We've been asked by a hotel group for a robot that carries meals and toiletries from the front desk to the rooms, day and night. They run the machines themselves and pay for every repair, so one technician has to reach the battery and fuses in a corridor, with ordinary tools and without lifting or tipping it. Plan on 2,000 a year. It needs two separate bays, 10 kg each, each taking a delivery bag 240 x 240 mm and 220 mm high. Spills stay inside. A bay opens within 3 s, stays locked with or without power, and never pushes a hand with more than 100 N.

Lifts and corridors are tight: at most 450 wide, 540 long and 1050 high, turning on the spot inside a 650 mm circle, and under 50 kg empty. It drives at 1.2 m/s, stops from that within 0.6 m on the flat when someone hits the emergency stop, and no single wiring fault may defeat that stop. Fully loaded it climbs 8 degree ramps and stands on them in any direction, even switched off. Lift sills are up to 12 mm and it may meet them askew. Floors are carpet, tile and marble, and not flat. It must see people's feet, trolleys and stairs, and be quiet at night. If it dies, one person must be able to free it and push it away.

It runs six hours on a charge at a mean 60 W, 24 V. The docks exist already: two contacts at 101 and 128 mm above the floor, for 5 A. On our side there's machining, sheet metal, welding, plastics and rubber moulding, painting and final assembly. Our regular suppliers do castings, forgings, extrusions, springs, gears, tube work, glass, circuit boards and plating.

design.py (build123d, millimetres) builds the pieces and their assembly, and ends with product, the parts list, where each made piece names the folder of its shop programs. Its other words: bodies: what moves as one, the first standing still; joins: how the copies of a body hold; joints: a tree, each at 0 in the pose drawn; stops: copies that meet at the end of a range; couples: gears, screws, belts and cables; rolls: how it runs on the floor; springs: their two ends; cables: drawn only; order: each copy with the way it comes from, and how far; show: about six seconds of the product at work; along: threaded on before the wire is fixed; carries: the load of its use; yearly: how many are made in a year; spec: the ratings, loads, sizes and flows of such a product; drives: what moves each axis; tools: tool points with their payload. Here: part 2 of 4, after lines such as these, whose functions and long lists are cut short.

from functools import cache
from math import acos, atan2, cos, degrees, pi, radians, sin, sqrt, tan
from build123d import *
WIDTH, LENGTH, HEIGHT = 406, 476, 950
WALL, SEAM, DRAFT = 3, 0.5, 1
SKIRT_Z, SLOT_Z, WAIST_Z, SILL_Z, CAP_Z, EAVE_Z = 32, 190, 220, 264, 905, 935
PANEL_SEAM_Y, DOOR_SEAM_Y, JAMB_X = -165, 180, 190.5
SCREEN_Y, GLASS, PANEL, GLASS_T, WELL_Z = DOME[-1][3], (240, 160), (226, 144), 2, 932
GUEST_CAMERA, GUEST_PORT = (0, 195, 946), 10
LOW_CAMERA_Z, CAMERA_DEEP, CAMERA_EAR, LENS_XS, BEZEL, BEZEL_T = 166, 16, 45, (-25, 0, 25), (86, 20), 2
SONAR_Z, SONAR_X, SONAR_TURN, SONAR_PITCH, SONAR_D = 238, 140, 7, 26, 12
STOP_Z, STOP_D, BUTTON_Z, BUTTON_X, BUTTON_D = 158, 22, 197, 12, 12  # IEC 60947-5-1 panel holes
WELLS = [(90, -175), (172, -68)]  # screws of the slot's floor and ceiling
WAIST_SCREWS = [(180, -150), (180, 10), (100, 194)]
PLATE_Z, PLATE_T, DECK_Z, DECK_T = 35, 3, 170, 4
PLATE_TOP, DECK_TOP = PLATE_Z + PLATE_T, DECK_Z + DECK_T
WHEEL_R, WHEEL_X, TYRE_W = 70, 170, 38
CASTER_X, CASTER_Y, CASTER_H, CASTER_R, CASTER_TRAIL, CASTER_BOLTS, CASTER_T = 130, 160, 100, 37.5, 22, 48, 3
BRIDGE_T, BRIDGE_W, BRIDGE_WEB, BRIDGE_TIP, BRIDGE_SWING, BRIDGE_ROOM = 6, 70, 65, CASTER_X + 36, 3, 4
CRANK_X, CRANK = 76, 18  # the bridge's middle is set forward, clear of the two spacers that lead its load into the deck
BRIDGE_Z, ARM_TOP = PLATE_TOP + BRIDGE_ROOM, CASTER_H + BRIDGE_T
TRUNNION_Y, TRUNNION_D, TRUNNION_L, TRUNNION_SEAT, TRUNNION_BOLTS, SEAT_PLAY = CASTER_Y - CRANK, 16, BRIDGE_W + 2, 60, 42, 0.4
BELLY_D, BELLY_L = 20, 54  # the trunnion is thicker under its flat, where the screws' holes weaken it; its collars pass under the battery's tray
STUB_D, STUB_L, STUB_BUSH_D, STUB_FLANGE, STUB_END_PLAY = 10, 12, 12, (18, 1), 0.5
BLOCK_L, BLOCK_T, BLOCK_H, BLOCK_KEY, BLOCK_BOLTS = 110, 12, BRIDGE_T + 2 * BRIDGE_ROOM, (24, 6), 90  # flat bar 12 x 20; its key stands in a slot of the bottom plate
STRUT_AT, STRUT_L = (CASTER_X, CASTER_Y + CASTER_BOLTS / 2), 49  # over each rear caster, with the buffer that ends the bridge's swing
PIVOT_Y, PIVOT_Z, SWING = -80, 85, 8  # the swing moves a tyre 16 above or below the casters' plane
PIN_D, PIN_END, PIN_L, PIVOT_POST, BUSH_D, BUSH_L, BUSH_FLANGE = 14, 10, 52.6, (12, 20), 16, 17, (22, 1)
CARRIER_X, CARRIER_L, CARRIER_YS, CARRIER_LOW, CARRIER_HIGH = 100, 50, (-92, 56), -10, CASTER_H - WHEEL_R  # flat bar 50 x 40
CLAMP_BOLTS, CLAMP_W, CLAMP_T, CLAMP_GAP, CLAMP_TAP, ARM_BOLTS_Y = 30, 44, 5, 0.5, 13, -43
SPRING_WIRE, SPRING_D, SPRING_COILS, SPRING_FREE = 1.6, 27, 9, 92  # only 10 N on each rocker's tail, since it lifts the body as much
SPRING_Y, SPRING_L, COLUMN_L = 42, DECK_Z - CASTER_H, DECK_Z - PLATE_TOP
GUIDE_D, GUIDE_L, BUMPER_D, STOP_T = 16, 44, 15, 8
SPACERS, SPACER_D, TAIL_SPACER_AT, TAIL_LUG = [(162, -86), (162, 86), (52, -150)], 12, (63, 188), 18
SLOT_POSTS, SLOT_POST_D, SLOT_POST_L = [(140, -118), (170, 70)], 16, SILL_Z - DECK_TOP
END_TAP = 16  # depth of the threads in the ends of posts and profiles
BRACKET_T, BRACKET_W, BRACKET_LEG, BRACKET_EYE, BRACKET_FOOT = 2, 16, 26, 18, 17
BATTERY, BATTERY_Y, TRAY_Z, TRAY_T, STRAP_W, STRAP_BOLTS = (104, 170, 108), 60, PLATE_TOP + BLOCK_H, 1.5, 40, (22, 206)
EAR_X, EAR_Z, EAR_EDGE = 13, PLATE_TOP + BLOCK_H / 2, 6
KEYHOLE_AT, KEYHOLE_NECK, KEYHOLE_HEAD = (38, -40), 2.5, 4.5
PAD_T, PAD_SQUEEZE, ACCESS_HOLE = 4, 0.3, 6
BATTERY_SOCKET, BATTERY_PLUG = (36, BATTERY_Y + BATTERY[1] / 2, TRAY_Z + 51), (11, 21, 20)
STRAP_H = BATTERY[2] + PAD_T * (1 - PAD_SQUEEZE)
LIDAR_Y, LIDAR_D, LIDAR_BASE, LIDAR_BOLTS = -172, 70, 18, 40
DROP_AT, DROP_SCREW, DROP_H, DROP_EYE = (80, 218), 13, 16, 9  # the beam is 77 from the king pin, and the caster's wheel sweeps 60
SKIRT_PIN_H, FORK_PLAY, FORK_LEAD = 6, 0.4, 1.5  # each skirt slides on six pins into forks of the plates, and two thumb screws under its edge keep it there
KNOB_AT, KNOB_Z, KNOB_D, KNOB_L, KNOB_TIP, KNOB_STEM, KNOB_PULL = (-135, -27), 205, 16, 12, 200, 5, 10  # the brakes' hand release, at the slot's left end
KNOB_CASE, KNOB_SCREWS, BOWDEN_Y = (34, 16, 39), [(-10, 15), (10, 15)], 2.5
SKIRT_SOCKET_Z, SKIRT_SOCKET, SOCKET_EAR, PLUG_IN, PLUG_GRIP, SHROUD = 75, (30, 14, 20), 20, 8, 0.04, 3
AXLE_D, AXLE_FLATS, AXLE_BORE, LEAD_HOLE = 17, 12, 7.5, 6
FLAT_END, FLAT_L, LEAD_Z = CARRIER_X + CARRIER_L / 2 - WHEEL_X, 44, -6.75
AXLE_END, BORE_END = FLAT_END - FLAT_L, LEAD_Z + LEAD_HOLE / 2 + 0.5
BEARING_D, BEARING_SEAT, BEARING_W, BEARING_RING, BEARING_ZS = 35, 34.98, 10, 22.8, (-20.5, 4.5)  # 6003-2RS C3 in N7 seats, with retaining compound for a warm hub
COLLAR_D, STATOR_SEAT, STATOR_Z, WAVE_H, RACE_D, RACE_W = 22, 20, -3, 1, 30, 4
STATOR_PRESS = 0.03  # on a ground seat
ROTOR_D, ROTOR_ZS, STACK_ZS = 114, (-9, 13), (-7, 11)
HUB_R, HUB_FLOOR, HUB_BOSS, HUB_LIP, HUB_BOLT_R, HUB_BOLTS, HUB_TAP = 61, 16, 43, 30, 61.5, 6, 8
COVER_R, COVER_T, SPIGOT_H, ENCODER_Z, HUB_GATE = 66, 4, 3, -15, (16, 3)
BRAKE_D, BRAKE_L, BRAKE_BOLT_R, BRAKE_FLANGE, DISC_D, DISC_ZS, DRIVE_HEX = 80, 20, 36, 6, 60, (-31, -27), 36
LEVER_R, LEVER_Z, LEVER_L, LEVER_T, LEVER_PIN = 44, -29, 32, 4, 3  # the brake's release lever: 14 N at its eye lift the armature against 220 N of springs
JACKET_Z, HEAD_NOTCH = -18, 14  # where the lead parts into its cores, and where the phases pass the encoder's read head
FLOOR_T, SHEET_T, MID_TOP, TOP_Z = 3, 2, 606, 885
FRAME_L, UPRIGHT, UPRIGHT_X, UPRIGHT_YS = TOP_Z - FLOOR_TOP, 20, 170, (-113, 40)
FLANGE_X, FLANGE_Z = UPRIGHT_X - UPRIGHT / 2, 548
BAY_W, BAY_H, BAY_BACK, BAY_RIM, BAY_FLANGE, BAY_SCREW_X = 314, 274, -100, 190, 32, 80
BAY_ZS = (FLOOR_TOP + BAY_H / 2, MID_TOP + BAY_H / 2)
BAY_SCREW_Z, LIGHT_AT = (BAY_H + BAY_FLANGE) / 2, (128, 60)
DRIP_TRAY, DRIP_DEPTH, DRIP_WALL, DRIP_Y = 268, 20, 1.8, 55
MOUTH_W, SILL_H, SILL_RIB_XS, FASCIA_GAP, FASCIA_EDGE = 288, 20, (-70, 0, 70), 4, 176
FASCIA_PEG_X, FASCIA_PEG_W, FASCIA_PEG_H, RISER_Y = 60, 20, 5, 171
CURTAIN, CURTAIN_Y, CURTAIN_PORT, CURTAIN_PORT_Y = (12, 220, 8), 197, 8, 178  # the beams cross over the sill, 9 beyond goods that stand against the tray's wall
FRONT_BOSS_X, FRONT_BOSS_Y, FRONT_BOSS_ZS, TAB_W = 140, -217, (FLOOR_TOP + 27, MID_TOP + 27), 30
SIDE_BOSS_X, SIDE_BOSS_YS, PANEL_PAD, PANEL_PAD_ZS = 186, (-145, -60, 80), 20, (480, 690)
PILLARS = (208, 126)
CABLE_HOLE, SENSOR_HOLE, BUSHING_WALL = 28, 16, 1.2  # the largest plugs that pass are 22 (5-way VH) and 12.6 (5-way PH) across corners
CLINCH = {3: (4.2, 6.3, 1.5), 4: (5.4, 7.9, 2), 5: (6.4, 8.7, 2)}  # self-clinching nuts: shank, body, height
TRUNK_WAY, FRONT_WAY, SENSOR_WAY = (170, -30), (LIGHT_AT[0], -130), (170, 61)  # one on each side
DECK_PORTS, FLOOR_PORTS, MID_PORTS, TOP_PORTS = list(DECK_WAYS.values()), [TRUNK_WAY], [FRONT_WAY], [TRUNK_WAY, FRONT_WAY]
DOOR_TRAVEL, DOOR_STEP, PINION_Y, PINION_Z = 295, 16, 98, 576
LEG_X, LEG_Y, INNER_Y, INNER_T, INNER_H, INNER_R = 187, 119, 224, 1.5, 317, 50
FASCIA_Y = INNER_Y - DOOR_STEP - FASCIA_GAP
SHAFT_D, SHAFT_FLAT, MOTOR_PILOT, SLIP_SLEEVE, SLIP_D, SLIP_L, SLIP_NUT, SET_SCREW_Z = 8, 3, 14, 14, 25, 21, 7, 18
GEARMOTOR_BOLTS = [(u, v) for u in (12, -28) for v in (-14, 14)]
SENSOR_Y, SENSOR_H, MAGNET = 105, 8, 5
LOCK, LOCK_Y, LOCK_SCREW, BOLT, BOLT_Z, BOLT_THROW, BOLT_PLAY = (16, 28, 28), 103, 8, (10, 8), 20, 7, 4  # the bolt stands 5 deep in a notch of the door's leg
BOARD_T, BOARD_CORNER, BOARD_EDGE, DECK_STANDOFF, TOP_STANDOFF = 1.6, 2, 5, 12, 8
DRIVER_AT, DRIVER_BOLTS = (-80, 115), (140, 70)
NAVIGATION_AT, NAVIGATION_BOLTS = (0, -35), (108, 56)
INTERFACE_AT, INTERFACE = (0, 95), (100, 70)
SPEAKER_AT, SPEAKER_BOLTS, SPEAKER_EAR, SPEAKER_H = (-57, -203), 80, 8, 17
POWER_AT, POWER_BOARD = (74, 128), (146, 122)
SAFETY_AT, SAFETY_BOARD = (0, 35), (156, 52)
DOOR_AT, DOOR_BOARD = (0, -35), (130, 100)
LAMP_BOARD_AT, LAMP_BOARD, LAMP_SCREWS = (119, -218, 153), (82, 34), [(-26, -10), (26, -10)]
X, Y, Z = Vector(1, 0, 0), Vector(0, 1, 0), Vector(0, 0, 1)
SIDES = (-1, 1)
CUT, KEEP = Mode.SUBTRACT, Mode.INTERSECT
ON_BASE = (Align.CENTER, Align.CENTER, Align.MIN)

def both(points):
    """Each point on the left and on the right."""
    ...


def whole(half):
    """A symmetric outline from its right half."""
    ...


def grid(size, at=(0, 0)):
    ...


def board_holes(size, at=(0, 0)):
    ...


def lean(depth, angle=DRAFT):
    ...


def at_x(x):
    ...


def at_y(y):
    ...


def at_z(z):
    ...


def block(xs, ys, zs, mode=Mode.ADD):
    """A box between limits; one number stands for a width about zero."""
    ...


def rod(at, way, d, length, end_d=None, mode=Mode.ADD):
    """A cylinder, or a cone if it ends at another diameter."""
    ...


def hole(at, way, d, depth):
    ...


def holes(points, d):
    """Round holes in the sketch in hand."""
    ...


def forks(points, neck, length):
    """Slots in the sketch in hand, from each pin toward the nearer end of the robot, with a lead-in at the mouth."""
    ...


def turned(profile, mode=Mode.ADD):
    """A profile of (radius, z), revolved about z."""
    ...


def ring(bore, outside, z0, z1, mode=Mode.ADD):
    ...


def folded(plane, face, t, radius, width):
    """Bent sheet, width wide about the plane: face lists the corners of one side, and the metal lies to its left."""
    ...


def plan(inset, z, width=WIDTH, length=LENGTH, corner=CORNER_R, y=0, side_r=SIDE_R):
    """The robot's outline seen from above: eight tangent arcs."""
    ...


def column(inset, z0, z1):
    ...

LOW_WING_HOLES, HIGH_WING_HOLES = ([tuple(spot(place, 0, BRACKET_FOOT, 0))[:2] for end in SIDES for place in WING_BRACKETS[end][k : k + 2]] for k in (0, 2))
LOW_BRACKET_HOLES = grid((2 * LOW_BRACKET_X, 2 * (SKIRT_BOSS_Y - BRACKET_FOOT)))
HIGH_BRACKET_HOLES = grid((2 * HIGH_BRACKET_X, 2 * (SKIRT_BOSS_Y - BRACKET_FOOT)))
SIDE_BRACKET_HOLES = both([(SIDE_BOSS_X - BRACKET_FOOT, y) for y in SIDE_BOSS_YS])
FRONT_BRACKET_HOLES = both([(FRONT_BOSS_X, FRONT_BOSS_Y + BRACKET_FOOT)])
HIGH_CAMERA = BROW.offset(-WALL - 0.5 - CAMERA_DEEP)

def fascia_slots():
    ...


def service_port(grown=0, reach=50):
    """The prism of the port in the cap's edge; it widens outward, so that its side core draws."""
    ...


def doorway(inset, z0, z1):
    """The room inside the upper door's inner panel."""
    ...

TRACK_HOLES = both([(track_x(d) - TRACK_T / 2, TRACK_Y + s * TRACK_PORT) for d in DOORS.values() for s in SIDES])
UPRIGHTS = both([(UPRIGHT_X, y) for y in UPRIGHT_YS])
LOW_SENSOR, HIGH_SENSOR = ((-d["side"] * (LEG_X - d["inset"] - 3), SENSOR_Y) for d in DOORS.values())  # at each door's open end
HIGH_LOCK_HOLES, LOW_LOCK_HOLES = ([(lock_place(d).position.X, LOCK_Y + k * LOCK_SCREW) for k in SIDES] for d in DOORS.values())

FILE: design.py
def front_tabs(underside, t, screw_z):
    """Two tabs, bent up from a plate's front edge, that carry the front panel."""
    for side in SIDES:
        face = [(FRONT_BOSS_Y, screw_z + 9), (FRONT_BOSS_Y, underside), (FRONT_BOSS_Y + 13, underside)]
        folded(at_x(side * FRONT_BOSS_X), face, t, t, TAB_W)
        hole((side * FRONT_BOSS_X, FRONT_BOSS_Y, screw_z), Y, 4.5, t)


def make_body_floor():
    with BuildPart() as floor:
        with BuildSketch(at_z(SILL_Z)) as outline:
            Polygon(*whole([(162, -205), (190, -165), (190, 168), (160, 168), (138, FASCIA_Y - WALL - SEAM)]), align=None)
            fillet(outline.vertices(), 3)
            holes(both(SLOT_POSTS), 9)
            holes(UPRIGHTS, 5.5)
            holes(TRACK_HOLES + both(WAIST_SCREWS), 4.5)
            holes([*both(WELLS), LOW_SENSOR], 3)
            holes(LOW_LOCK_HOLES, 3.4)
            holes(both(FLOOR_PORTS), CABLE_HOLE)
        extrude(amount=FLOOR_T)
        front_tabs(SILL_Z, FLOOR_T, FRONT_BOSS_ZS[0])
    return floor.part


RIM_SCREWS = both([(BAY_SCREW_X, BAY_ZS[0] + BAY_SCREW_Z), (BAY_SCREW_X, BAY_ZS[1] - BAY_SCREW_Z)])


def make_middle_deck():
    t, rear = SHEET_T, BAY_RIM - WALL
    with BuildPart() as deck:
        block(2 * FRONT_BOSS_X + TAB_W, (FRONT_BOSS_Y + 12, rear - 6), (MID_TOP - t, MID_TOP))
        front_tabs(MID_TOP - t, t, FRONT_BOSS_ZS[1])
        folded(Plane.XZ, whole([(FLANGE_X, FLANGE_Z), (FLANGE_X, MID_TOP)]), t, t, 256)
        folded(Plane.YZ, [(rear, FLANGE_Z), (rear, MID_TOP), (rear - 8, MID_TOP)], t, t, 290)
        for side in SIDES:
            x, inward = side * FLANGE_X, X * -side
            hole((x, PINION_Y, PINION_Z), inward, MOTOR_PILOT + 0.15, t)  # locates the gearmotor
            for u, v in GEARMOTOR_BOLTS:
                hole((x, PINION_Y + u, PINION_Z + v), inward, 4.5, t)
            for y in UPRIGHT_YS:
                hole((x, y, PINION_Z), inward, 6.4, t)
        for x, z in RIM_SCREWS:
            hole((x, rear, z), -Y, 5.4, t)
        for x, y in both(MID_PORTS):
            hole((x, y, MID_TOP), -Z, CABLE_HOLE, t)
    return deck.part


TOP_STANDOFFS = board_holes(DOOR_BOARD, DOOR_AT) + board_holes(INTERFACE, INTERFACE_AT)


def make_top_plate():
    tip = HIGH_CAMERA.from_local_coords((0, 11, 0))
    knee = tip.Y + tip.Z - TOP_Z
    half, foot = JAMB_X - SEAM, RISER_Y - 3 * SHEET_T
    with BuildPart() as header:  # steps up to the cap's rim, and shuts the electronics off from the doorway
        folded(Plane.YZ, [(foot, TOP_Z), (RISER_Y, TOP_Z), (RISER_Y, CAP_Z), (LENGTH / 2, CAP_Z)], SHEET_T, SHEET_T, 2 * half)
        add(column(WALL + 1, 0, HEIGHT), mode=KEEP)
    with BuildPart() as plate:
        with BuildSketch(at_z(TOP_Z)) as outline:
            Polygon(*whole([(115, knee + 6), (125, -210), (160, -210), (half, -165), (half, foot)]), align=None)
            fillet([v for v in outline.vertices() if v.Y < 0], 3)
            holes(UPRIGHTS, 5.5)
            holes(TRACK_HOLES + FRONT_BRACKET_HOLES + grid(PILLARS, (0, SCREEN_Y)), 4.5)
            holes(SIDE_BRACKET_HOLES, CLINCH[4][0])
            with Locations(*both([(SIDE_BOSS_X + 4, y) for y in SIDE_BOSS_YS])):  # the side panels' brackets lift out of these notches
                RectangleRounded(22, BRACKET_W + 4, 2, mode=CUT)
            holes([*TOP_STANDOFFS, HIGH_SENSOR], 4.2)
            holes(HIGH_LOCK_HOLES, 3.4)
            holes(both(TOP_PORTS), CABLE_HOLE)
            holes(both([SENSOR_WAY]), SENSOR_HOLE)
        extrude(amount=SHEET_T)
        add(header.part)
        with BuildSketch(at_z(CAP_Z)):
            fascia_slots()
        extrude(amount=SHEET_T, mode=CUT)
        folded(Plane.YZ, [(tip.Y, tip.Z), (knee, TOP_Z), (knee + 8, TOP_Z)], SHEET_T, SHEET_T, 2 * CAMERA_EAR + 16)  # camera tab
        for x, d in ((-CAMERA_EAR, 4.2), (0, 12), (CAMERA_EAR, 4.2)):
            hole(HIGH_CAMERA.from_local_coords((x, 0, 0)), -HIGH_CAMERA.z_dir, d, SHEET_T)
    return plate.part


def make_cross_bar():
    with BuildPart() as bar:
        with BuildSketch():
            RectangleRounded(2 * UPRIGHT_X + UPRIGHT, 30, 3)
            holes(both([(UPRIGHT_X, 0)]), 6.4)
            holes(both([(BAY_SCREW_X, 0)]), 5.4)
        extrude(amount=FLOOR_T)
    return bar.part


@cache
def bay_form(inset):
    with BuildPart() as form:
        with BuildSketch(at_y(BAY_RIM)):
            RectangleRounded(BAY_W - 2 * inset, BAY_H - 2 * inset, 18 - inset)
        extrude(amount=BAY_RIM - BAY_BACK - inset, taper=DRAFT)
        fillet(form.edges().group_by(Axis.Y)[0], 8 - inset)
    return form.part


def make_bay_liner(ports=True):
    """One moulding serves both bays: the upper one is turned over, so that the flanges meet on the middle deck."""
    with BuildPart() as liner:
        add(bay_form(0))
        with BuildSketch(at_y(BAY_RIM)), Locations((0, BAY_H / 2)):
            RectangleRounded(BAY_W - 40, 2 * BAY_FLANGE, 4)
        extrude(amount=WALL)
        with BuildSketch(at_z(-BAY_H / 2)), Locations((-60, 0), (60, 0)):  # skids that stand on the deck
            Polygon(*whole([(0.8, BAY_BACK + 10), (3.4, BAY_RIM)]), align=None)
        extrude(amount=BAY_H)
        add(bay_form(WALL), mode=CUT)
        for side in SIDES:
            hole((side * BAY_SCREW_X, BAY_RIM, BAY_SCREW_Z), -Y, 4.5, WALL)
            hole((side * BAY_SCREW_X, BAY_BACK, 0), Y, 4.5, WALL)
        hole((LIGHT_AT[0], BAY_BACK, LIGHT_AT[1]), Y, 8, WALL)
        if ports:
            hole((BAY_W / 2, CURTAIN_PORT_Y, 0), -X, CURTAIN_PORT, 2 * WALL)
    return liner.part


MOUTH_H, FASCIA_ZS = BAY_H - 2 * WALL - SILL_H, (SILL_Z + SEAM, CAP_Z - SEAM)


@cache
def mouth_form(grown, z):
    """The opening of the bay whose middle is at z; it widens toward the door."""
    with BuildPart() as form:
        with BuildSketch(at_y(BAY_RIM)), Locations((0, z + SILL_H / 2)):
            RectangleRounded(MOUTH_W + 2 * grown, MOUTH_H + 2 * grown, 12 + grown)
        extrude(amount=BAY_RIM - INNER_Y, taper=-DRAFT)
    return form.part


def make_bay_fascia():
    """Fills the doorway round both bays, up to the lower door's path. Its sills keep trays and goods in; a tray is lifted over its sill."""
    inset = DOOR_STEP + FASCIA_GAP
    with BuildPart() as fascia:
        add(doorway(inset, *FASCIA_ZS))
        add(doorway(inset + WALL, *FASCIA_ZS), mode=CUT)
        block(2 * WIDTH, (-LENGTH, FASCIA_EDGE), (0, HEIGHT), CUT)
        for z in BAY_ZS:
            add(mouth_form(2.2, z))
            with BuildSketch(at_y(BAY_RIM)), Locations(*((x, z - MOUTH_H / 2) for x in SILL_RIB_XS)):
                Rectangle(1.5, SILL_H - 2)
            extrude(amount=BAY_RIM - FASCIA_Y + 1, taper=-DRAFT)
        add(doorway(inset, 0, HEIGHT), mode=KEEP)
        for z in BAY_ZS:
            add(mouth_form(0, z), mode=CUT)
        for x, z in RIM_SCREWS:
            rod((x, BAY_RIM, z), Y, 14.5, FASCIA_Y - BAY_RIM - 1, 15.2)
            rod((x, BAY_RIM + WALL, z), Y, 10, FASCIA_Y - BAY_RIM, 10.7, CUT)
            hole((x, BAY_RIM, z), Y, 4.5, WALL)
        for x, z, up in both([(FASCIA_PEG_X, z, up) for z, up in zip(FASCIA_ZS, SIDES)]):
            block((x - FASCIA_PEG_W / 2, x + FASCIA_PEG_W / 2), (FASCIA_Y - WALL, FASCIA_Y), (z, z + up * FASCIA_PEG_H))
    return fascia.part


def drip_form(inset):
    with BuildPart() as form:
        with BuildSketch(at_z(inset)):
            RectangleRounded(DRIP_TRAY - 2 * inset, DRIP_TRAY - 2 * inset, 16 - inset)
        extrude(amount=DRIP_DEPTH - inset, taper=-1.5)
        fillet(form.edges().group_by(Axis.Z)[0], 1)
    return form.part


def make_drip_tray():
    with BuildPart() as tray:
        add(drip_form(0))
        add(drip_form(DRIP_WALL), mode=CUT)
    return tray.part


def make_cover_bracket():
    with BuildPart() as bracket:
        folded(Plane.YZ, [(0, BRACKET_LEG), (0, 0), (BRACKET_LEG, 0)], BRACKET_T, BRACKET_T, BRACKET_W)
        hole((0, 0, BRACKET_EYE), Y, 4.5, BRACKET_T)
        hole((0, BRACKET_FOOT, 0), Z, CLINCH[4][0], BRACKET_T)  # takes a clinch nut or pin, or an M4 screw with room to set the seams
    return bracket.part


# ================================================================ chassis
CASTERS = grid((2 * CASTER_X, 2 * CASTER_Y))
GUIDE_POSTS = both([(CARRIER_X, SPRING_Y)])
PIVOT_POSTS = [(side * CARRIER_X + k * (PIN_L + PIVOT_POST[0]) / 2, PIVOT_Y) for side in SIDES for k in SIDES]
BLOCK_SPAN = TRUNNION_L + 2 * (STUB_END_PLAY + STUB_FLANGE[1]) + BLOCK_T
BLOCK_HOLES, BLOCK_BACK = grid((BLOCK_BOLTS, BLOCK_SPAN), (0, TRUNNION_Y)), TRUNNION_Y + (BLOCK_SPAN + BLOCK_T) / 2
TRUNNION_HOLES = [(0, side * TRUNNION_BOLTS / 2 - CRANK) for side in SIDES]
ARM_BOLTS = grid((CLAMP_BOLTS, CLAMP_BOLTS), (0, ARM_BOLTS_Y))
ARM_THREADS = grid((CASTER_BOLTS, CASTER_BOLTS), (CASTER_X - CARRIER_X, -CASTER_Y))
DROP_EYES, DROP_THREADS = (grid((2 * (DROP_AT[0] - inward), 2 * DROP_AT[1])) for inward in (0, DROP_SCREW))
KEYHOLES, STRAP_HALF = both([KEYHOLE_AT]), BATTERY[1] / 2 + 1
DECK_STANDOFFS = board_holes(POWER_BOARD, POWER_AT) + board_holes(SAFETY_BOARD, SAFETY_AT)
UNIT_HOLES = grid(DRIVER_BOLTS, DRIVER_AT) + grid(NAVIGATION_BOLTS, NAVIGATION_AT)
KNOB_HOLES = [(KNOB_AT[0] + x, KNOB_AT[1] + y) for x, y in KNOB_SCREWS]
DECK_THREADS = UNIT_HOLES + KNOB_HOLES + both(WELLS)
STRUTS, TAIL_SPACERS = both([STRUT_AT]), both([TAIL_SPACER_AT])
CASTER_THREADS = both(grid((CASTER_BOLTS, CASTER_BOLTS), (CASTER_X, 0)))
LIDAR_HOLES = grid((LIDAR_BOLTS, LIDAR_BOLTS), (0, LIDAR_Y))


def make_bottom_plate():
    key, front = (BLOCK_KEY[0] + SEAT_PLAY) / 2, BLOCK_BACK - BLOCK_SPAN - BLOCK_T
    with BuildPart() as plate:
        with BuildSketch(at_z(PLATE_Z)):
            add(plan(8, 0))
            forks(LOW_WING_HOLES, CLINCH[4][0], 14)
        extrude(amount=PLATE_T)
        with BuildSketch(at_z(PLATE_Z)) as slot:  # for the trunnion and its blocks' keys; the front block drops into the wide end and slides onto its stub
            Polygon(*whole([(key + FORK_LEAD, front - STUB_L - PLATE_T), (key + FORK_LEAD, front), (key, front + 3 * FORK_LEAD), (key, BLOCK_BACK + PLATE_T)]), align=None)
            fillet(slot.vertices(), PLATE_T)
        extrude(amount=PLATE_T, mode=CUT)
        with BuildSketch(at_z(PLATE_Z)):
            with Locations(*both([(WHEEL_X + 23, 0)])):
                RectangleRounded(100, 2 * WHEEL_R + 10, 8)
            with Locations(*both([(WHEEL_X, 0)])):
                RectangleRounded(4 - 2 * FLAT_END, BRAKE_D + 4, 4)
            with Locations(*grid((2 * CASTER_X + 100, 2 * CASTER_Y + 100))):  # the casters' cut-outs are open to the corners
                Rectangle(170, 170)
            with Locations(*CASTERS):
                Circle(CASTER_R + CASTER_TRAIL + 9.5)
            holes(TAIL_SPACERS, TAIL_LUG)  # these lugs stay
            for points, d in (
                (PIVOT_POSTS + both(SPACERS) + TAIL_SPACERS + BLOCK_HOLES, 6.6),
                (GUIDE_POSTS, 6),
                (KEYHOLES, CLINCH[4][0]),
                (DROP_EYES, DROP_EYE),
                (DROP_THREADS, 3),
                (both(grid((CLAMP_BOLTS, CLAMP_BOLTS), (CARRIER_X, 0))), ACCESS_HOLE),  # ways for a key to the axle clamps
                (LOW_BRACKET_HOLES, 4.5),
            ):
                with Locations(*points):
                    Circle(d / 2)
        extrude(amount=PLATE_T, mode=CUT)
    return plate.part


def make_deck_plate():
    half = [(53, -209), (53, -220), (72, -220), (72, -192), (174, -192), (174, -98), (195, -98), (195, 98), (174, 98), (174, 192), (72, 192), (72, 220), (20, 220), (20, 194)]
    with BuildPart() as deck:
        with BuildSketch(at_z(DECK_Z)) as outline:
            Polygon(*whole(half), align=None)
            fillet(outline.vertices(), 3)
            holes(GUIDE_POSTS + PIVOT_POSTS + both(SPACERS) + TAIL_SPACERS + STRUTS, 6.6)
            holes(both(SLOT_POSTS), 9)
            holes(DECK_STANDOFFS, 4.2)
            holes(DECK_THREADS, 4)
            holes(LIDAR_HOLES, 3.4)
            holes(DECK_PORTS, CABLE_HOLE)
            forks(HIGH_BRACKET_HOLES, CLINCH[4][0], 15)
            forks(HIGH_WING_HOLES, CLINCH[4][0], 13)
        extrude(amount=DECK_T)
    return deck.part


def make_caster_bridge():
    rise, half = CASTER_H - BRIDGE_Z, BRIDGE_W / 2
    middle = [(CRANK_X, -CRANK), (CRANK_X + CRANK, 0), (BRIDGE_TIP, 0)]
    with BuildPart() as bridge:
        folded(Plane.XZ, whole([(-BRIDGE_TIP, rise), (-BRIDGE_WEB, rise), (-BRIDGE_WEB, 0)]), BRIDGE_T, BRIDGE_T, 2 * BRIDGE_W)
        with BuildSketch() as outline:
            Polygon(*whole([*((x, y - half) for x, y in middle), *((x, y + half) for x, y in reversed(middle))]), align=None)
            fillet(outline.vertices(), 6)
            with Locations(*((0, side * (TRUNNION_SEAT + TRUNNION_D) / 2 - CRANK) for side in SIDES)):  # notches for the trunnion's collars
                RectangleRounded(TRUNNION_D + SEAT_PLAY, TRUNNION_D, SEAT_PLAY, mode=CUT)
            holes(TRUNNION_HOLES, 5.5)
            holes(CASTER_THREADS, 6)
        extrude(amount=CASTER_H, mode=KEEP)
    return bridge.part


STUB_R, STUB_TIP = STUB_D / 2 - 0.03, TRUNNION_L / 2 + STUB_L  # 0.06 of play, on top of the pressed bush's E10 bore
STUB_PROFILE = [(STUB_R - 0.8, STUB_TIP), (STUB_R, STUB_TIP - 0.8), (STUB_R, TRUNNION_L / 2), (TRUNNION_D / 2 - 0.4, TRUNNION_L / 2), (TRUNNION_D / 2, TRUNNION_L / 2 - 0.4)]
STUB_PROFILE += [(TRUNNION_D / 2, (BELLY_L + BELLY_D - TRUNNION_D) / 2), (BELLY_D / 2, BELLY_L / 2)]


def make_bridge_trunnion():
    """The bridge is screwed onto its flat, between two collars that keep it square."""
    with BuildPart() as trunnion:
        turned([(0, STUB_TIP), *STUB_PROFILE, *((r, -z) for r, z in reversed(STUB_PROFILE)), (0, -STUB_TIP)])
        block(2 * TRUNNION_D, (0, TRUNNION_D), TRUNNION_SEAT + SEAT_PLAY, CUT)
        for side in SIDES:
            hole((0, 0, side * TRUNNION_BOLTS / 2), -Y, 5, TRUNNION_D)
    return trunnion.part


def make_trunnion_block():
    """Drawn on the bottom plate's top, with the bush's flange toward -y. The battery's sled slides over it."""
    mouth = (0, -BLOCK_T / 2, BRIDGE_ROOM)
    with BuildPart() as part:
        block(BLOCK_L, BLOCK_T, (0, BLOCK_H))
        block(BLOCK_KEY[0], BLOCK_T, (-BLOCK_KEY[1], 0))
        hole(mouth, Y, STUB_BUSH_D, BLOCK_T)
        rod(mouth, Y, STUB_BUSH_D + 1, 0.5, STUB_BUSH_D, CUT)
        for side in SIDES:
            hole((side * BLOCK_BOLTS / 2, 0, 0), Z, 6, BLOCK_H)
            hole((side * EAR_X, BLOCK_T / 2, EAR_Z - PLATE_TOP), -Y, 4, BLOCK_T)
    return part.part


def make_caster_arm():
    """Drawn for the right rocker, about the carrier's middle; the left one is turned over."""
    half, caster = CARRIER_L / 2, CASTER_X - CARRIER_X
    with BuildPart() as arm:
        with BuildSketch() as outline:
            pad = [(caster - 34, -CASTER_Y - 34), (caster + 34, -CASTER_Y - 34), (caster + 34, 34 - CASTER_Y)]
            Polygon((half, SPRING_Y + 21), (-half, SPRING_Y + 21), (-half, 34 - CASTER_Y), *pad, (half, PIVOT_Y - 18), align=None)
            fillet(outline.vertices(), 6)
            holes([(0, SPRING_Y)], SPRING_D + 1)  # the spring's seat
            holes(ARM_BOLTS, 6.6)
            holes(ARM_THREADS, 6)
        extrude(amount=BRIDGE_T)
    return arm.part


def make_battery_tray():
    half, end = BATTERY[0] / 2 + 2 * TRAY_T, STRAP_BOLTS[1] / 2 + 10
    with BuildPart() as tray:
        folded(Plane.XZ, whole([(-half, 12), (-half, 0)]), TRAY_T, TRAY_T, BATTERY[1])
        with BuildSketch():
            RectangleRounded(2 * KEYHOLE_AT[0] + 20, 2 * end, 3)
            holes(grid(STRAP_BOLTS), 5)
            forks([(x, y - BATTERY_Y) for x, y in KEYHOLES], KEYHOLE_NECK, end + KEYHOLE_AT[1] - BATTERY_Y)
        extrude(amount=TRAY_T)
    return tray.part


def make_battery_strap():
    eye, back = EAR_Z - TRAY_Z - TRAY_T, BLOCK_BACK - BATTERY_Y
    face = [(-STRAP_BOLTS[1] / 2 - 10, 0), *whole([(-STRAP_HALF, 0), (-STRAP_HALF, STRAP_H)]), (back, 0), (back, eye - EAR_EDGE)]
    with BuildPart() as strap:
        folded(Plane.YZ, face, TRAY_T, TRAY_T, STRAP_W)
        for side in SIDES:
            hole((side * EAR_X, back, eye), Y, 5, TRAY_T)
        for x, y in grid(STRAP_BOLTS):
            hole((x, y, 0), Z, 6, TRAY_T)
    return strap.part


def post_profile(d, length):
    """(radius, z) along a post with chamfered ends."""
    return [(d / 2 - 0.5, 0), (d / 2, 0.5), (d / 2, length - 0.5), (d / 2 - 0.5, length)]


def post(profile, thread):
    top = profile[-1][1]
    with BuildPart() as part:
        turned([(0, 0), *profile, (0, top)])
        hole((0, 0, 0), Z, thread, END_TAP)
        hole((0, 0, top), -Z, thread, END_TAP)
    return part.part


SPACER_PROFILE = post_profile(SPACER_D, COLUMN_L)
STRUT_PROFILE = post_profile(GUIDE_D, STRUT_L)
GUIDE_PROFILE = post_profile(GUIDE_D, GUIDE_L)
SLOT_POST_PROFILE = post_profile(SLOT_POST_D, SLOT_POST_L)
PIN_R, PIN_END_R, PIN_TIP = PIN_D / 2 - 0.03, PIN_END / 2 - 0.015, PIN_L / 2 + PIVOT_POST[0] - 0.5  # 0.06 of play, on top of the pressed bush's E10 bore
PIN_PROFILE = [(PIN_END_R - 0.5, PIN_TIP), (PIN_END_R, PIN_TIP - 0.5), (PIN_END_R, PIN_L / 2), (PIN_R - 0.4, PIN_L / 2), (PIN_R, PIN_L / 2 - 0.4)]


def make_deck_spacer():
    return post(SPACER_PROFILE, 6)


def make_caster_strut():
    return post(STRUT_PROFILE, 6)


def make_guide_post():
    return post(GUIDE_PROFILE, 6)


def make_slot_post():
    return post(SLOT_POST_PROFILE, 8)


def make_pivot_post():
    bore = PIVOT_Z - PLATE_TOP
    with BuildPart() as part:
        block(*PIVOT_POST, (0, COLUMN_L))
        hole((0, 0, 0), Z, 6, END_TAP)
        hole((0, 0, COLUMN_L), -Z, 6, END_TAP)
        hole((PIVOT_POST[0] / 2, 0, bore), -X, PIN_END, PIVOT_POST[0])
        rod((PIVOT_POST[0] / 2, 0, bore), -X, PIN_END + 1, 0.5, PIN_END, CUT)
        hole((0, 0, bore), Y, 4, PIVOT_POST[1])
    return part.part


def make_pivot_pin():
    """Its shoulders space the two posts, which trap it."""
    with BuildPart() as pin:
        turned([(0, PIN_TIP), *PIN_PROFILE, *((r, -z) for r, z in reversed(PIN_PROFILE)), (0, -PIN_TIP)])
    return pin.part


def make_suspension_spring():
    with BuildPart() as spring:
        ring(SPRING_D - 2 * SPRING_WIRE, SPRING_D, 0, SPRING_L)
    return spring.part

def make_wheel_carrier():
    with BuildPart() as carrier:
        block(CARRIER_L, CARRIER_YS, (CARRIER_LOW, CARRIER_HIGH))
        block(CARRIER_L, (-CLAMP_W / 2 - 1, CARRIER_YS[1]), (CARRIER_LOW, CLAMP_GAP - AXLE_FLATS / 2), CUT)  # the clamp's seat, and the tail that meets the stop
        block(CARRIER_L, AXLE_D + 0.1, AXLE_FLATS, CUT)
        hole((-CARRIER_L / 2, PIVOT_Y, PIVOT_Z - WHEEL_R), X, BUSH_D, CARRIER_L)
        for side in SIDES:  # either face takes the brake
            rod((side * CARRIER_L / 2, PIVOT_Y, PIVOT_Z - WHEEL_R), X * -side, BUSH_D + 1, 0.5, BUSH_D, CUT)
            for y in (-BRAKE_BOLT_R, BRAKE_BOLT_R):
                hole((side * CARRIER_L / 2, y, 0), X * -side, 4, CLAMP_TAP)
        for x, y in grid((CLAMP_BOLTS, CLAMP_BOLTS)):
            hole((x, y, CLAMP_GAP - AXLE_FLATS / 2), Z, 6, CLAMP_TAP)
        for x, y in ARM_BOLTS:
            hole((x, y, CARRIER_HIGH), -Z, 6, CLAMP_TAP)
    return carrier.part


def make_axle_cap():
    with BuildPart() as cap:
        with BuildSketch():
            RectangleRounded(CARRIER_L, CLAMP_W, 4)
            holes(grid((CLAMP_BOLTS, CLAMP_BOLTS)), 6.6)
        extrude(amount=CLAMP_T)
    return cap.part


# ================================================================ wheel motor
HUB_MOUTH, AXLE_TIP, WAVE_Z = -TYRE_W / 2, BEARING_ZS[1] + BEARING_W, BEARING_ZS[1] - WAVE_H
JOURNAL_R, FLOATING_R = AXLE_D / 2 + 0.005, AXLE_D / 2 - 0.006  # k6 locates the wheel; on g6 the hub's bearing floats against a wave washer
AXLE_PROFILE = [
    (AXLE_D / 2 - 0.55, AXLE_END), (AXLE_D / 2 - 0.05, AXLE_END + 0.5), (AXLE_D / 2 - 0.05, BEARING_ZS[0] - 1.5), (JOURNAL_R, BEARING_ZS[0] - 1),
    (JOURNAL_R, BEARING_ZS[0] + BEARING_W), (COLLAR_D / 2, BEARING_ZS[0] + BEARING_W), (COLLAR_D / 2, STATOR_Z),
    ((STATOR_SEAT + STATOR_PRESS) / 2, STATOR_Z), ((STATOR_SEAT + STATOR_PRESS) / 2, WAVE_Z - 0.5), (STATOR_SEAT / 2 - 0.3, WAVE_Z),
    (FLOATING_R, WAVE_Z), (FLOATING_R, AXLE_TIP - 0.5), (AXLE_D / 2 - 0.5, AXLE_TIP),
]


def make_wheel_axle():
    with BuildPart() as axle:
        turned([(0, AXLE_END), *AXLE_PROFILE, (0, AXLE_TIP)])
        hole((0, 0, AXLE_END), Z, AXLE_BORE, BORE_END - AXLE_END)
        hole((-COLLAR_D, 0, LEAD_Z), X, LEAD_HOLE, 2 * COLLAR_D)  # the phases leave on one side, the signal wires on the other
        for side in SIDES:
            block(AXLE_D, (side * AXLE_FLATS / 2, side * AXLE_D), (AXLE_END, FLAT_END), CUT)
    return axle.part


HUB_BOLT_HOLES = [(HUB_BOLT_R * cos(2 * pi * k / HUB_BOLTS), HUB_BOLT_R * sin(2 * pi * k / HUB_BOLTS)) for k in range(HUB_BOLTS)]


@cache
def hub_form():
    """The hub's outside: the lobes take the cover's screws and key the tyre."""
    with BuildPart() as form:
        rod((0, 0, HUB_MOUTH), Z, 2 * HUB_R, TYRE_W, 2 * (HUB_R - lean(TYRE_W)))
        for x, y in HUB_BOLT_HOLES:
            rod((x, y, HUB_MOUTH), Z, 8, TYRE_W, 8 - 2 * lean(TYRE_W, 2))
        block(HUB_GATE[0], (HUB_R - 3, HUB_R + 0.3), (HUB_MOUTH, HUB_MOUTH + HUB_GATE[1]))  # pad for the gate
    return form.part


def make_wheel_hub(stock=0):
    """With stock, the casting: the seats are smaller and drafted."""
    bore, seat, lip, boss_r = ROTOR_D / 2, BEARING_SEAT / 2, HUB_LIP / 2, HUB_BOSS / 2
    mouth, shoulder = BEARING_ZS[1], ROTOR_ZS[1]
    rim = [(bore + 0.5, HUB_MOUTH), (bore, HUB_MOUTH + 0.5), (bore, shoulder), (bore - 2, shoulder)]
    nest = [(seat + 0.5, mouth), (seat, mouth + 0.5), (seat, AXLE_TIP), (lip, AXLE_TIP)]
    if stock:
        rim = [(bore - stock, HUB_MOUTH), (bore - stock - 1, shoulder - stock), (bore - 1.97, shoulder - stock)]
        nest = [(seat - stock, mouth), (seat - stock - 0.5, AXLE_TIP - stock), (lip + 0.03, AXLE_TIP - stock)]
    floor = [(bore - 2.2, HUB_FLOOR - 1), (bore - 3.2, HUB_FLOOR), (boss_r + 1.6, HUB_FLOOR), (boss_r + 0.6, HUB_FLOOR - 1), (boss_r, mouth)]
    with BuildPart() as hub:
        add(hub_form())
        turned([(0, HUB_MOUTH), *rim, *floor, *nest, (lip - 0.2, HUB_FLOOR), (0, HUB_FLOOR)], CUT)
        for x, y in () if stock else HUB_BOLT_HOLES:
            hole((x, y, HUB_MOUTH), Z, 3, HUB_TAP)
    return hub.part


def make_hub_cover(stock=0):
    """With stock, the casting: the spigot is larger, the bearing's seat smaller, and both are drafted."""
    back, top, nose = HUB_MOUTH - COVER_T, BEARING_ZS[0] + BEARING_W, HUB_MOUTH + SPIGOT_H
    spigot, seat, lip, boss_r = ROTOR_D / 2 - 0.03, BEARING_SEAT / 2, HUB_LIP / 2, HUB_BOSS / 2
    pilot = [(spigot, HUB_MOUTH), (spigot, nose - 0.5), (spigot - 0.5, nose)]
    nest = [(seat + 0.5, top), (seat, top - 0.5), (seat, BEARING_ZS[0]), (lip, BEARING_ZS[0])]
    if stock:
        pilot = [(spigot + stock + 0.2, HUB_MOUTH), (spigot + stock, nose)]
        nest = [(seat - stock, top), (seat - stock - 0.5, BEARING_ZS[0] + stock), (lip + 0.03, BEARING_ZS[0] + stock)]
    web = [(spigot - 3, nose), (spigot - 3.4, HUB_MOUTH + 1), (spigot - 4.8, HUB_MOUTH), (boss_r + 3.3, HUB_MOUTH), (boss_r + 1.9, HUB_MOUTH + 1)]
    web += [(boss_r + 1.5, ENCODER_Z), (boss_r, ENCODER_Z), (boss_r - 0.2, top)]
    with BuildPart() as cover:
        turned([(lip - 0.2, back), (COVER_R - 0.1, back), (COVER_R, HUB_MOUTH), *pilot, *web, *nest])
        with BuildSketch(at_z(back)):  # the hexagon that drives the brake's disc
            RegularPolygon(DRIVE_HEX / 2, 6, major_radius=False)
        extrude(amount=DISC_ZS[0] - back, taper=1.5)
        rod((0, 0, back), -Z, HUB_LIP - 0.4, back - DISC_ZS[0], HUB_LIP + 0.6, CUT)
        block(HUB_GATE[0] / 2, (COVER_R - 3, COVER_R + 0.3), (HUB_MOUTH - HUB_GATE[1], HUB_MOUTH))  # pad for the gate
        for x, y in () if stock else HUB_BOLT_HOLES:
            hole((x, y, back), Z, 3.4, COVER_T)
    return cover.part


def make_tyre():
    with BuildPart() as tyre:
        Cylinder(WHEEL_R, TYRE_W)
        fillet(tyre.edges().filter_by(GeomType.CIRCLE), 3)
        for side in SIDES:  # the tread's grooves run in from both shoulders
            with BuildSketch(at_z(2 * side)), PolarLocations(WHEEL_R, 30, start_angle=3 * side):
                Circle(1.5)
            extrude(amount=side * TYRE_W, mode=CUT)
        add(hub_form(), mode=CUT)
    return tyre.part


# ================================================================ circuit boards
def bare_board(size, screws):
    with BuildPart() as board:
        with BuildSketch():
            RectangleRounded(*size, BOARD_CORNER)
            holes(screws, 3.2)
        extrude(amount=BOARD_T)
    return board.part


def make_power_board():
    return bare_board(POWER_BOARD, board_holes(POWER_BOARD))


def make_safety_board():
    return bare_board(SAFETY_BOARD, board_holes(SAFETY_BOARD))


def make_door_board():
    return bare_board(DOOR_BOARD, board_holes(DOOR_BOARD))


def make_lamp_board():
    return bare_board(LAMP_BOARD, LAMP_SCREWS)


# ================================================================ bought units: outer sizes and fixings
def make_ring(bore, outside, z0, z1):
    with BuildPart() as part:
        ring(bore, outside, z0, z1)
    return part.part


def make_wheel_stator():
    with BuildPart() as stator:
        ring(60, 100, *STACK_ZS)
        with BuildSketch(at_z(STACK_ZS[0])), PolarLocations(45, 24):
            Rectangle(14, 2.5)
        extrude(amount=STACK_ZS[1] - STACK_ZS[0], mode=CUT)
        ring(72, 94, STACK_ZS[0] - 3, STACK_ZS[1] + 3)  # windings
        ring(STATOR_SEAT, 62, STATOR_Z, STATOR_Z + 4)
        ring(STATOR_SEAT, 30, STATOR_Z, STATOR_Z + 6)
    return stator.part


def make_encoder_head():
    with BuildPart() as head:
        ring(40, 68, STACK_ZS[0] - 3, STACK_ZS[0])
        block((0, COVER_R), HEAD_NOTCH, TYRE_W, CUT)
    return head.part


def make_inner_ring():
    with BuildPart() as inner:
        ring(AXLE_D, BEARING_RING, 0, BEARING_W)
        ring(AXLE_D, RACE_D, (BEARING_W - RACE_W) / 2, (BEARING_W + RACE_W) / 2)
    return inner.part


def make_outer_ring():
    with BuildPart() as outer:
        ring(BEARING_RING + 0.1, BEARING_D, 0, BEARING_W)
        ring(AXLE_D, RACE_D + 0.1, (BEARING_W - RACE_W - 0.1) / 2, (BEARING_W + RACE_W + 0.1) / 2, CUT)
    return outer.part


def make_wheel_brake():
    """Magnet, springs, armature and counter plate, with the fork of the release lever and the stop for its cable."""
    with BuildPart() as brake:
        ring(DRIVE_HEX + 8, BRAKE_D, FLAT_END, FLAT_END + BRAKE_L)
        ring(DRIVE_HEX, DISC_D + 1, DISC_ZS[0] - 0.1, DISC_ZS[1] + 0.1, CUT)
        for side in SIDES:
            hole((side * BRAKE_BOLT_R, 0, FLAT_END), Z, 4.5, BRAKE_FLANGE)
            hole((side * BRAKE_BOLT_R, 0, FLAT_END + BRAKE_FLANGE), Z, 9, BRAKE_L)
        block(10, (BRAKE_D / 2 - 2, LEVER_R + 4), (LEVER_Z - 4, LEVER_Z + 4))
        block(LEVER_T + 0.1, (BRAKE_D / 2 + 0.5, BRAKE_D), (FLAT_END, 0), CUT)
        rod((-5, LEVER_R, LEVER_Z), X, LEVER_PIN, 10)
        block(10, (BRAKE_D / 2 - 2, LEVER_R + LEVER_L + 5), (FLAT_END, FLAT_END + 3))
        hole((0, LEVER_R + LEVER_L, FLAT_END), Z, 2.5, 3)
    return brake.part


def make_brake_lever():
    with BuildPart() as lever:
        with BuildSketch(Plane.YZ):
            with Locations((LEVER_R + LEVER_L / 2, LEVER_Z)):
                SlotCenterToCenter(LEVER_L, 6)
            holes([(LEVER_R, LEVER_Z)], LEVER_PIN + 0.06)
        extrude(amount=LEVER_T / 2, both=True)
    return lever.part


def make_knob_case():
    """The stem leaves toward -x, the two cables toward +x."""
    axis, end = KNOB_Z - DECK_TOP, KNOB_CASE[0] / 2
    with BuildPart() as case:
        Box(*KNOB_CASE, align=ON_BASE)
        block(KNOB_CASE[0], (0, KNOB_SCREWS[0][1] + 6), (0, 3))
        for x, y in KNOB_SCREWS:
            hole((x, y, 0), Z, 4.5, 3)
        hole((-end, 0, axis), X, KNOB_STEM + 0.06, end)
        hole((0, 0, axis), X, 2 * KNOB_STEM + 0.06, KNOB_PULL + 3)
        for side in SIDES:
            hole((end, side * BOWDEN_Y, axis), -X, 2, end)
    return case.part


def make_release_knob():
    axis, tip = KNOB_Z - DECK_TOP, -KNOB_TIP - KNOB_AT[0]
    with BuildPart() as knob:
        rod((tip, 0, axis), X, KNOB_D, KNOB_L / 2)
        fillet(knob.edges().filter_by(GeomType.CIRCLE), 2)
        rod((tip, 0, axis), X, KNOB_D / 2, KNOB_L)
        rod((tip, 0, axis), X, KNOB_STEM, KNOB_PULL - tip)
        rod((KNOB_PULL, 0, axis), X, 2 * KNOB_STEM, 3)
    return knob.part


def make_brake_disc():
    with BuildPart() as disc:
        with BuildSketch(at_z(DISC_ZS[0])):
            Circle(DISC_D / 2)
            RegularPolygon(DRIVE_HEX / 2, 6, major_radius=False, mode=CUT)
        extrude(amount=DISC_ZS[1] - DISC_ZS[0])
    return disc.part


def flanged_bush(bore, outside, length, flange):
    with BuildPart() as bush:
        ring(bore, outside + 0.04, flange[1] - length, 0)
        ring(bore, flange[0], 0, flange[1])
    return bush.part


def make_guide_bush():
    return flanged_bush(PIN_D, BUSH_D, BUSH_L, BUSH_FLANGE)


def make_trunnion_bush():
    return flanged_bush(STUB_D, STUB_BUSH_D, STUB_L, STUB_FLANGE)


def make_travel_stop():
    with BuildPart() as stop:
        rod((0, 0, 0), Z, BUMPER_D, STOP_T)
        rod((0, 0, 0), -Z, 6, 6)
    return stop.part


def make_socket(size):
    with BuildPart() as socket:
        Box(*size, align=ON_BASE)
        with BuildSketch():
            SlotOverall(2 * SOCKET_EAR + 10, 10)
            holes(both([(SOCKET_EAR, 0)]), 3.4)
        extrude(amount=2)
        block(size[0] - SHROUD, size[1] - SHROUD, (size[2] - PLUG_IN, size[2]), CUT)
    return socket.part


def make_plug(size):
    with BuildPart() as plug:
        Box(*size, align=ON_BASE)
        block(size[0] - SHROUD + PLUG_GRIP, size[1] - SHROUD + PLUG_GRIP, (0.5 - PLUG_IN, 0))
    return plug.part


def make_caster_plate():
    with BuildPart() as plate:
        with BuildSketch():
            RectangleRounded(64, 64, 6)
            holes(grid((CASTER_BOLTS, CASTER_BOLTS)), 6.6)
        extrude(amount=-CASTER_T)
        turned([(0, -CASTER_T), (23, -CASTER_T), (23, -8), (6, -8), (6, -17.1), (10, -17.1), (10, -19), (0, -19)])  # upper race and king pin
    return plate.part


def make_caster_fork():
    axle = (CASTER_TRAIL, CASTER_R - CASTER_H)
    with BuildPart() as fork:
        ring(12.1, 46, -17, -8.05)
        with BuildSketch(at_x(11.5), at_x(-14)):
            Polygon((-17, -16), (axle[0] - 8, axle[1] - 4), (axle[0] + 9, axle[1] + 1), (18, -16), align=None)
            with Locations(axle):
                Circle(9.2)
        extrude(amount=2.5, dir=X)
        rod((-16, *axle), X, 8, 32)
    return fork.part


def make_caster_wheel():
    with BuildPart() as wheel:
        Cylinder(CASTER_R, 22.6)
        fillet(wheel.edges().filter_by(GeomType.CIRCLE), 5)
        Hole(4.04)
        for side in SIDES:
            ring(22, 2 * CASTER_R - 17, side * 7, side * 12, CUT)
    return wheel.part


def make_battery():
    with BuildPart() as pack:
        Box(*BATTERY, align=ON_BASE)
        fillet(pack.edges(), 4)
        with BuildSketch(at_y(BATTERY[1] / 2)), Locations((BATTERY_SOCKET[0], BATTERY_SOCKET[2] - TRAY_Z - TRAY_T)):
            Rectangle(BATTERY_PLUG[0] - SHROUD, BATTERY_PLUG[1] - SHROUD)
        extrude(amount=PLUG_IN, mode=CUT)
    return pack.part


def make_lidar_base():
    with BuildPart() as base:
        rod((0, 0, 0), Z, LIDAR_D, LIDAR_BASE)
        rod((0, 0, LIDAR_BASE), Z, 20, 8)
        for x, y in grid((LIDAR_BOLTS, LIDAR_BOLTS)):
            hole((x, y, 0), Z, 3, 8)
    return base.part


def make_lidar_head():
    with BuildPart() as head:
        rod((0, 0, 0.1), Z, LIDAR_D - 4, 25)
        fillet(head.edges().sort_by(Axis.Z)[-1], 3)
        hole((0, 0, 0), Z, 20.1, 8.1)
        for side in SIDES:
            hole((side * 9, -LIDAR_D / 2, 13), Y, 12, 7)
    return head.part


def make_depth_camera():
    with BuildPart() as camera:
        with BuildSketch():
            RectangleRounded(76, 18, 4)
        extrude(amount=CAMERA_DEEP)
        with BuildSketch():
            SlotOverall(2 * CAMERA_EAR + 10, 10)
            holes(both([(CAMERA_EAR, 0)]), 3.4)
        extrude(amount=3)
        for x in LENS_XS:
            rod((x, 0, CAMERA_DEEP), -Z, 7, 1, 4, CUT)
    return camera.part


def make_sonar():
    with BuildPart() as sonar:
        block(SONAR_PITCH + 18, 18, (-15, -7))
        for side in SIDES:
            rod((side * SONAR_PITCH / 2, 0, -7), Z, SONAR_D - 0.1, 7)
    return sonar.part


def make_drop_sensor():
    with BuildPart() as sensor:
        block(16, 14, (0, DROP_H))
        block((0, DROP_SCREW + 5), 10, (0, 3))
        hole((DROP_SCREW, 0, 0), Z, 3.4, 3)
        hole((0, 0, 0), Z, 8, 1)
    return sensor.part


def make_end_sensor():
    with BuildPart() as sensor:
        block(10, (-10, 12), (0, SENSOR_H))
        hole((0, 0, 0), Z, 3.4, SENSOR_H)
    return sensor.part


def make_door_lock():
    """The bolt comes out toward +y; the sensor for the door's magnet lies under it."""
    with BuildPart() as lock:
        Box(*LOCK, align=ON_BASE)
        with Locations((0, 0, BOLT_Z)):
            block(BOLT[0] + 0.1, (0, LOCK[1]), BOLT[1] + 0.1, CUT)
            block(BOLT[0] + 2.1, (-BOLT_THROW - 2, 0), BOLT[1] + 2.1, CUT)
        for side in SIDES:
            hole((0, side * LOCK_SCREW, 0), Z, 3, 8)
    return lock.part


def make_lock_bolt():
    """Its tip is bevelled on top, so that a door which is shut by hand also latches."""
    with BuildPart() as bolt:
        with Locations((0, 0, BOLT_Z)):
            block(BOLT[0], (0, LOCK[1] / 2 + BOLT_THROW), BOLT[1])
            block(BOLT[0] + 2, (-2, 0), BOLT[1] + 2)
        chamfer(bolt.edges().group_by(Axis.Y)[-1].sort_by(Axis.Z)[-1], BOLT_THROW - 0.5)
    return bolt.part


def make_service_socket():
    with BuildPart() as socket:
        add(service_port(-0.04, 0))
        block(16, 8, (-18, -WALL))
    return socket.part


def make_stop_button():
    with BuildPart() as button:
        turned([(0, -42), (10, -42), (10, -14), (STOP_D / 2, -14), (STOP_D / 2, 0), (19, 0), (18, 2), (10, 2), (10, 6), (16, 6), (16, 13), (0, 13)])
        fillet(button.edges().filter_by(GeomType.CIRCLE).sort_by(Axis.Z)[-1], 5)
    return button.part


def make_push_button():
    with BuildPart() as button:
        turned([(0, -22), (5, -22), (5, -12), (BUTTON_D / 2, -12), (BUTTON_D / 2, 0), (7, 0), (6.5, 1.5), (4.5, 1.5), (4.5, 2.5), (0, 2.5)])
    return button.part


def make_hexagon(flats, thread, height):
    with BuildPart() as part:
        with BuildSketch():
            RegularPolygon(flats / 2, 6, major_radius=False)
            Circle(thread / 2, mode=CUT)
        extrude(amount=height)
    return part.part


def finned_unit(bolts, depth, height):
    """A cased electronic unit with two mounting flanges, and fins between its rows of sockets."""
    with BuildPart() as unit:
        with BuildSketch():
            RectangleRounded(bolts[0] + 10, depth, 3)
            holes(grid(bolts), 4.5)
        extrude(amount=3)
        block(bolts[0] - 14, depth, (0, height))
        with BuildSketch(at_z(height)), GridLocations(7, 0, int(bolts[0] / 7) - 3, 1):
            Rectangle(2, depth - 44)
        extrude(amount=5)
        for side in SIDES:
            block(bolts[0] - 24, (side * (depth / 2 - 16), side * (depth / 2 - 4)), (height, height + 4))
    return unit.part


def make_wheel_driver():
    return finned_unit(DRIVER_BOLTS, 96, 26)


def make_navigation_computer():
    return finned_unit(NAVIGATION_BOLTS, 72, 26)


def make_interface_computer():
    with BuildPart() as computer:
        add(bare_board(INTERFACE, board_holes(INTERFACE)))
        block(36, 30, (BOARD_T, 10))
        for side in SIDES:
            block(76, (side * 25, side * 34), (BOARD_T, 9))
            block((side * 41, side * 49), 40, (BOARD_T, 9))
    return computer.part


def make_screen():
    with BuildPart() as screen:
        with BuildSketch():
            RectangleRounded(*GLASS, 8)
        extrude(amount=GLASS_T)
        with BuildSketch():
            RectangleRounded(*PANEL, 3)
        extrude(amount=-7)
    return screen.part


def make_guest_camera():
    with BuildPart() as camera:
        rod((0, 0, 0), -Z, GUEST_PORT - 0.1, 7)
        block(20, 16, (-13, -7))
    return camera.part


def make_speaker():
    with BuildPart() as speaker:
        with BuildSketch(at_z(SPEAKER_EAR)):
            SlotOverall(SPEAKER_BOLTS + 10, 10)
            holes(both([(SPEAKER_BOLTS / 2, 0)]), 3.4)
        extrude(amount=2)
        block(68, 30, (0, SPEAKER_H))
        with BuildSketch():
            SlotOverall(58, 23)
        extrude(amount=2, mode=CUT)
    return speaker.part


def make_gearmotor():
    """The shaft points along +z from the mounting face, the motor along -x."""
    with BuildPart() as motor:
        with BuildSketch(), Locations((-9, 0)):
            RectangleRounded(58, 40, 4)
        extrude(amount=-36)
        rod((-38, 0, -26), -X, 31, 57)
        rod((0, 0, 0), Z, MOTOR_PILOT, SHEET_T)
        for u, v in GEARMOTOR_BOLTS:
            hole((u, v, 0), -Z, 4, 8)
        hole((0, 0, -15), Z, SHAFT_D + 0.02, 50)
    return motor.part


def make_gearmotor_shaft():
    with BuildPart() as shaft:
        rod((0, 0, -14.9), Z, SHAFT_D - 0.04, 44)
        chamfer(shaft.edges().sort_by(Axis.Z)[-1], 0.5)
        block(SHAFT_D, (SHAFT_FLAT - 0.02, SHAFT_D), (4.9, 30), CUT)
    return shaft.part


def make_slip_hub():
    with BuildPart() as hub:
        ring(SHAFT_D, SLIP_D, -2.5, 0)
        ring(SHAFT_D, SLIP_SLEEVE, 0, SLIP_L)
        hole((0, 0, SET_SCREW_Z), Y, 4, SLIP_SLEEVE)
    return hub.part


def make_slip_nut():
    """With its cup springs, keyed thrust plate and lining."""
    with BuildPart() as nut:
        add(make_hexagon(19, SLIP_SLEEVE, SLIP_NUT))
        ring(SLIP_SLEEVE, SLIP_D, 0, 3)
    return nut.part


def make_slab(x, y, z):
    with BuildPart() as part:
        Box(x, y, z, align=ON_BASE)
    return part.part


def make_cable_saddle():
    with BuildPart() as saddle:
        with BuildSketch(at_z(-3)):
            RectangleRounded(UPRIGHT, 18, 3)
            RectangleRounded(UPRIGHT - 4, 14, 2, mode=CUT)
        extrude(amount=6)
        block((-UPRIGHT / 2, 2 - UPRIGHT / 2), 18, 18)
    return saddle.part


def make_bushing(d):
    bore, flange = d / 2 - BUSHING_WALL, d / 2 + 1.3
    with BuildPart() as bushing:
        turned([(bore, -6), (d / 2 - 0.4, -6), (d / 2, -5), (d / 2, 0), (flange, 0), (flange, 1.5), (bore, 1.5)])
    return bushing.part


def make_thumb_screw():
    with BuildPart() as screw:
        turned([(0, -8), (1.7, -8), (2, -7.5), (2, 0), (4, 0), (4, 6), (8, 6), (8, 9.5), (0, 9.5)])
        block(20, 1.2, (8, 10), CUT)
    return screw.part
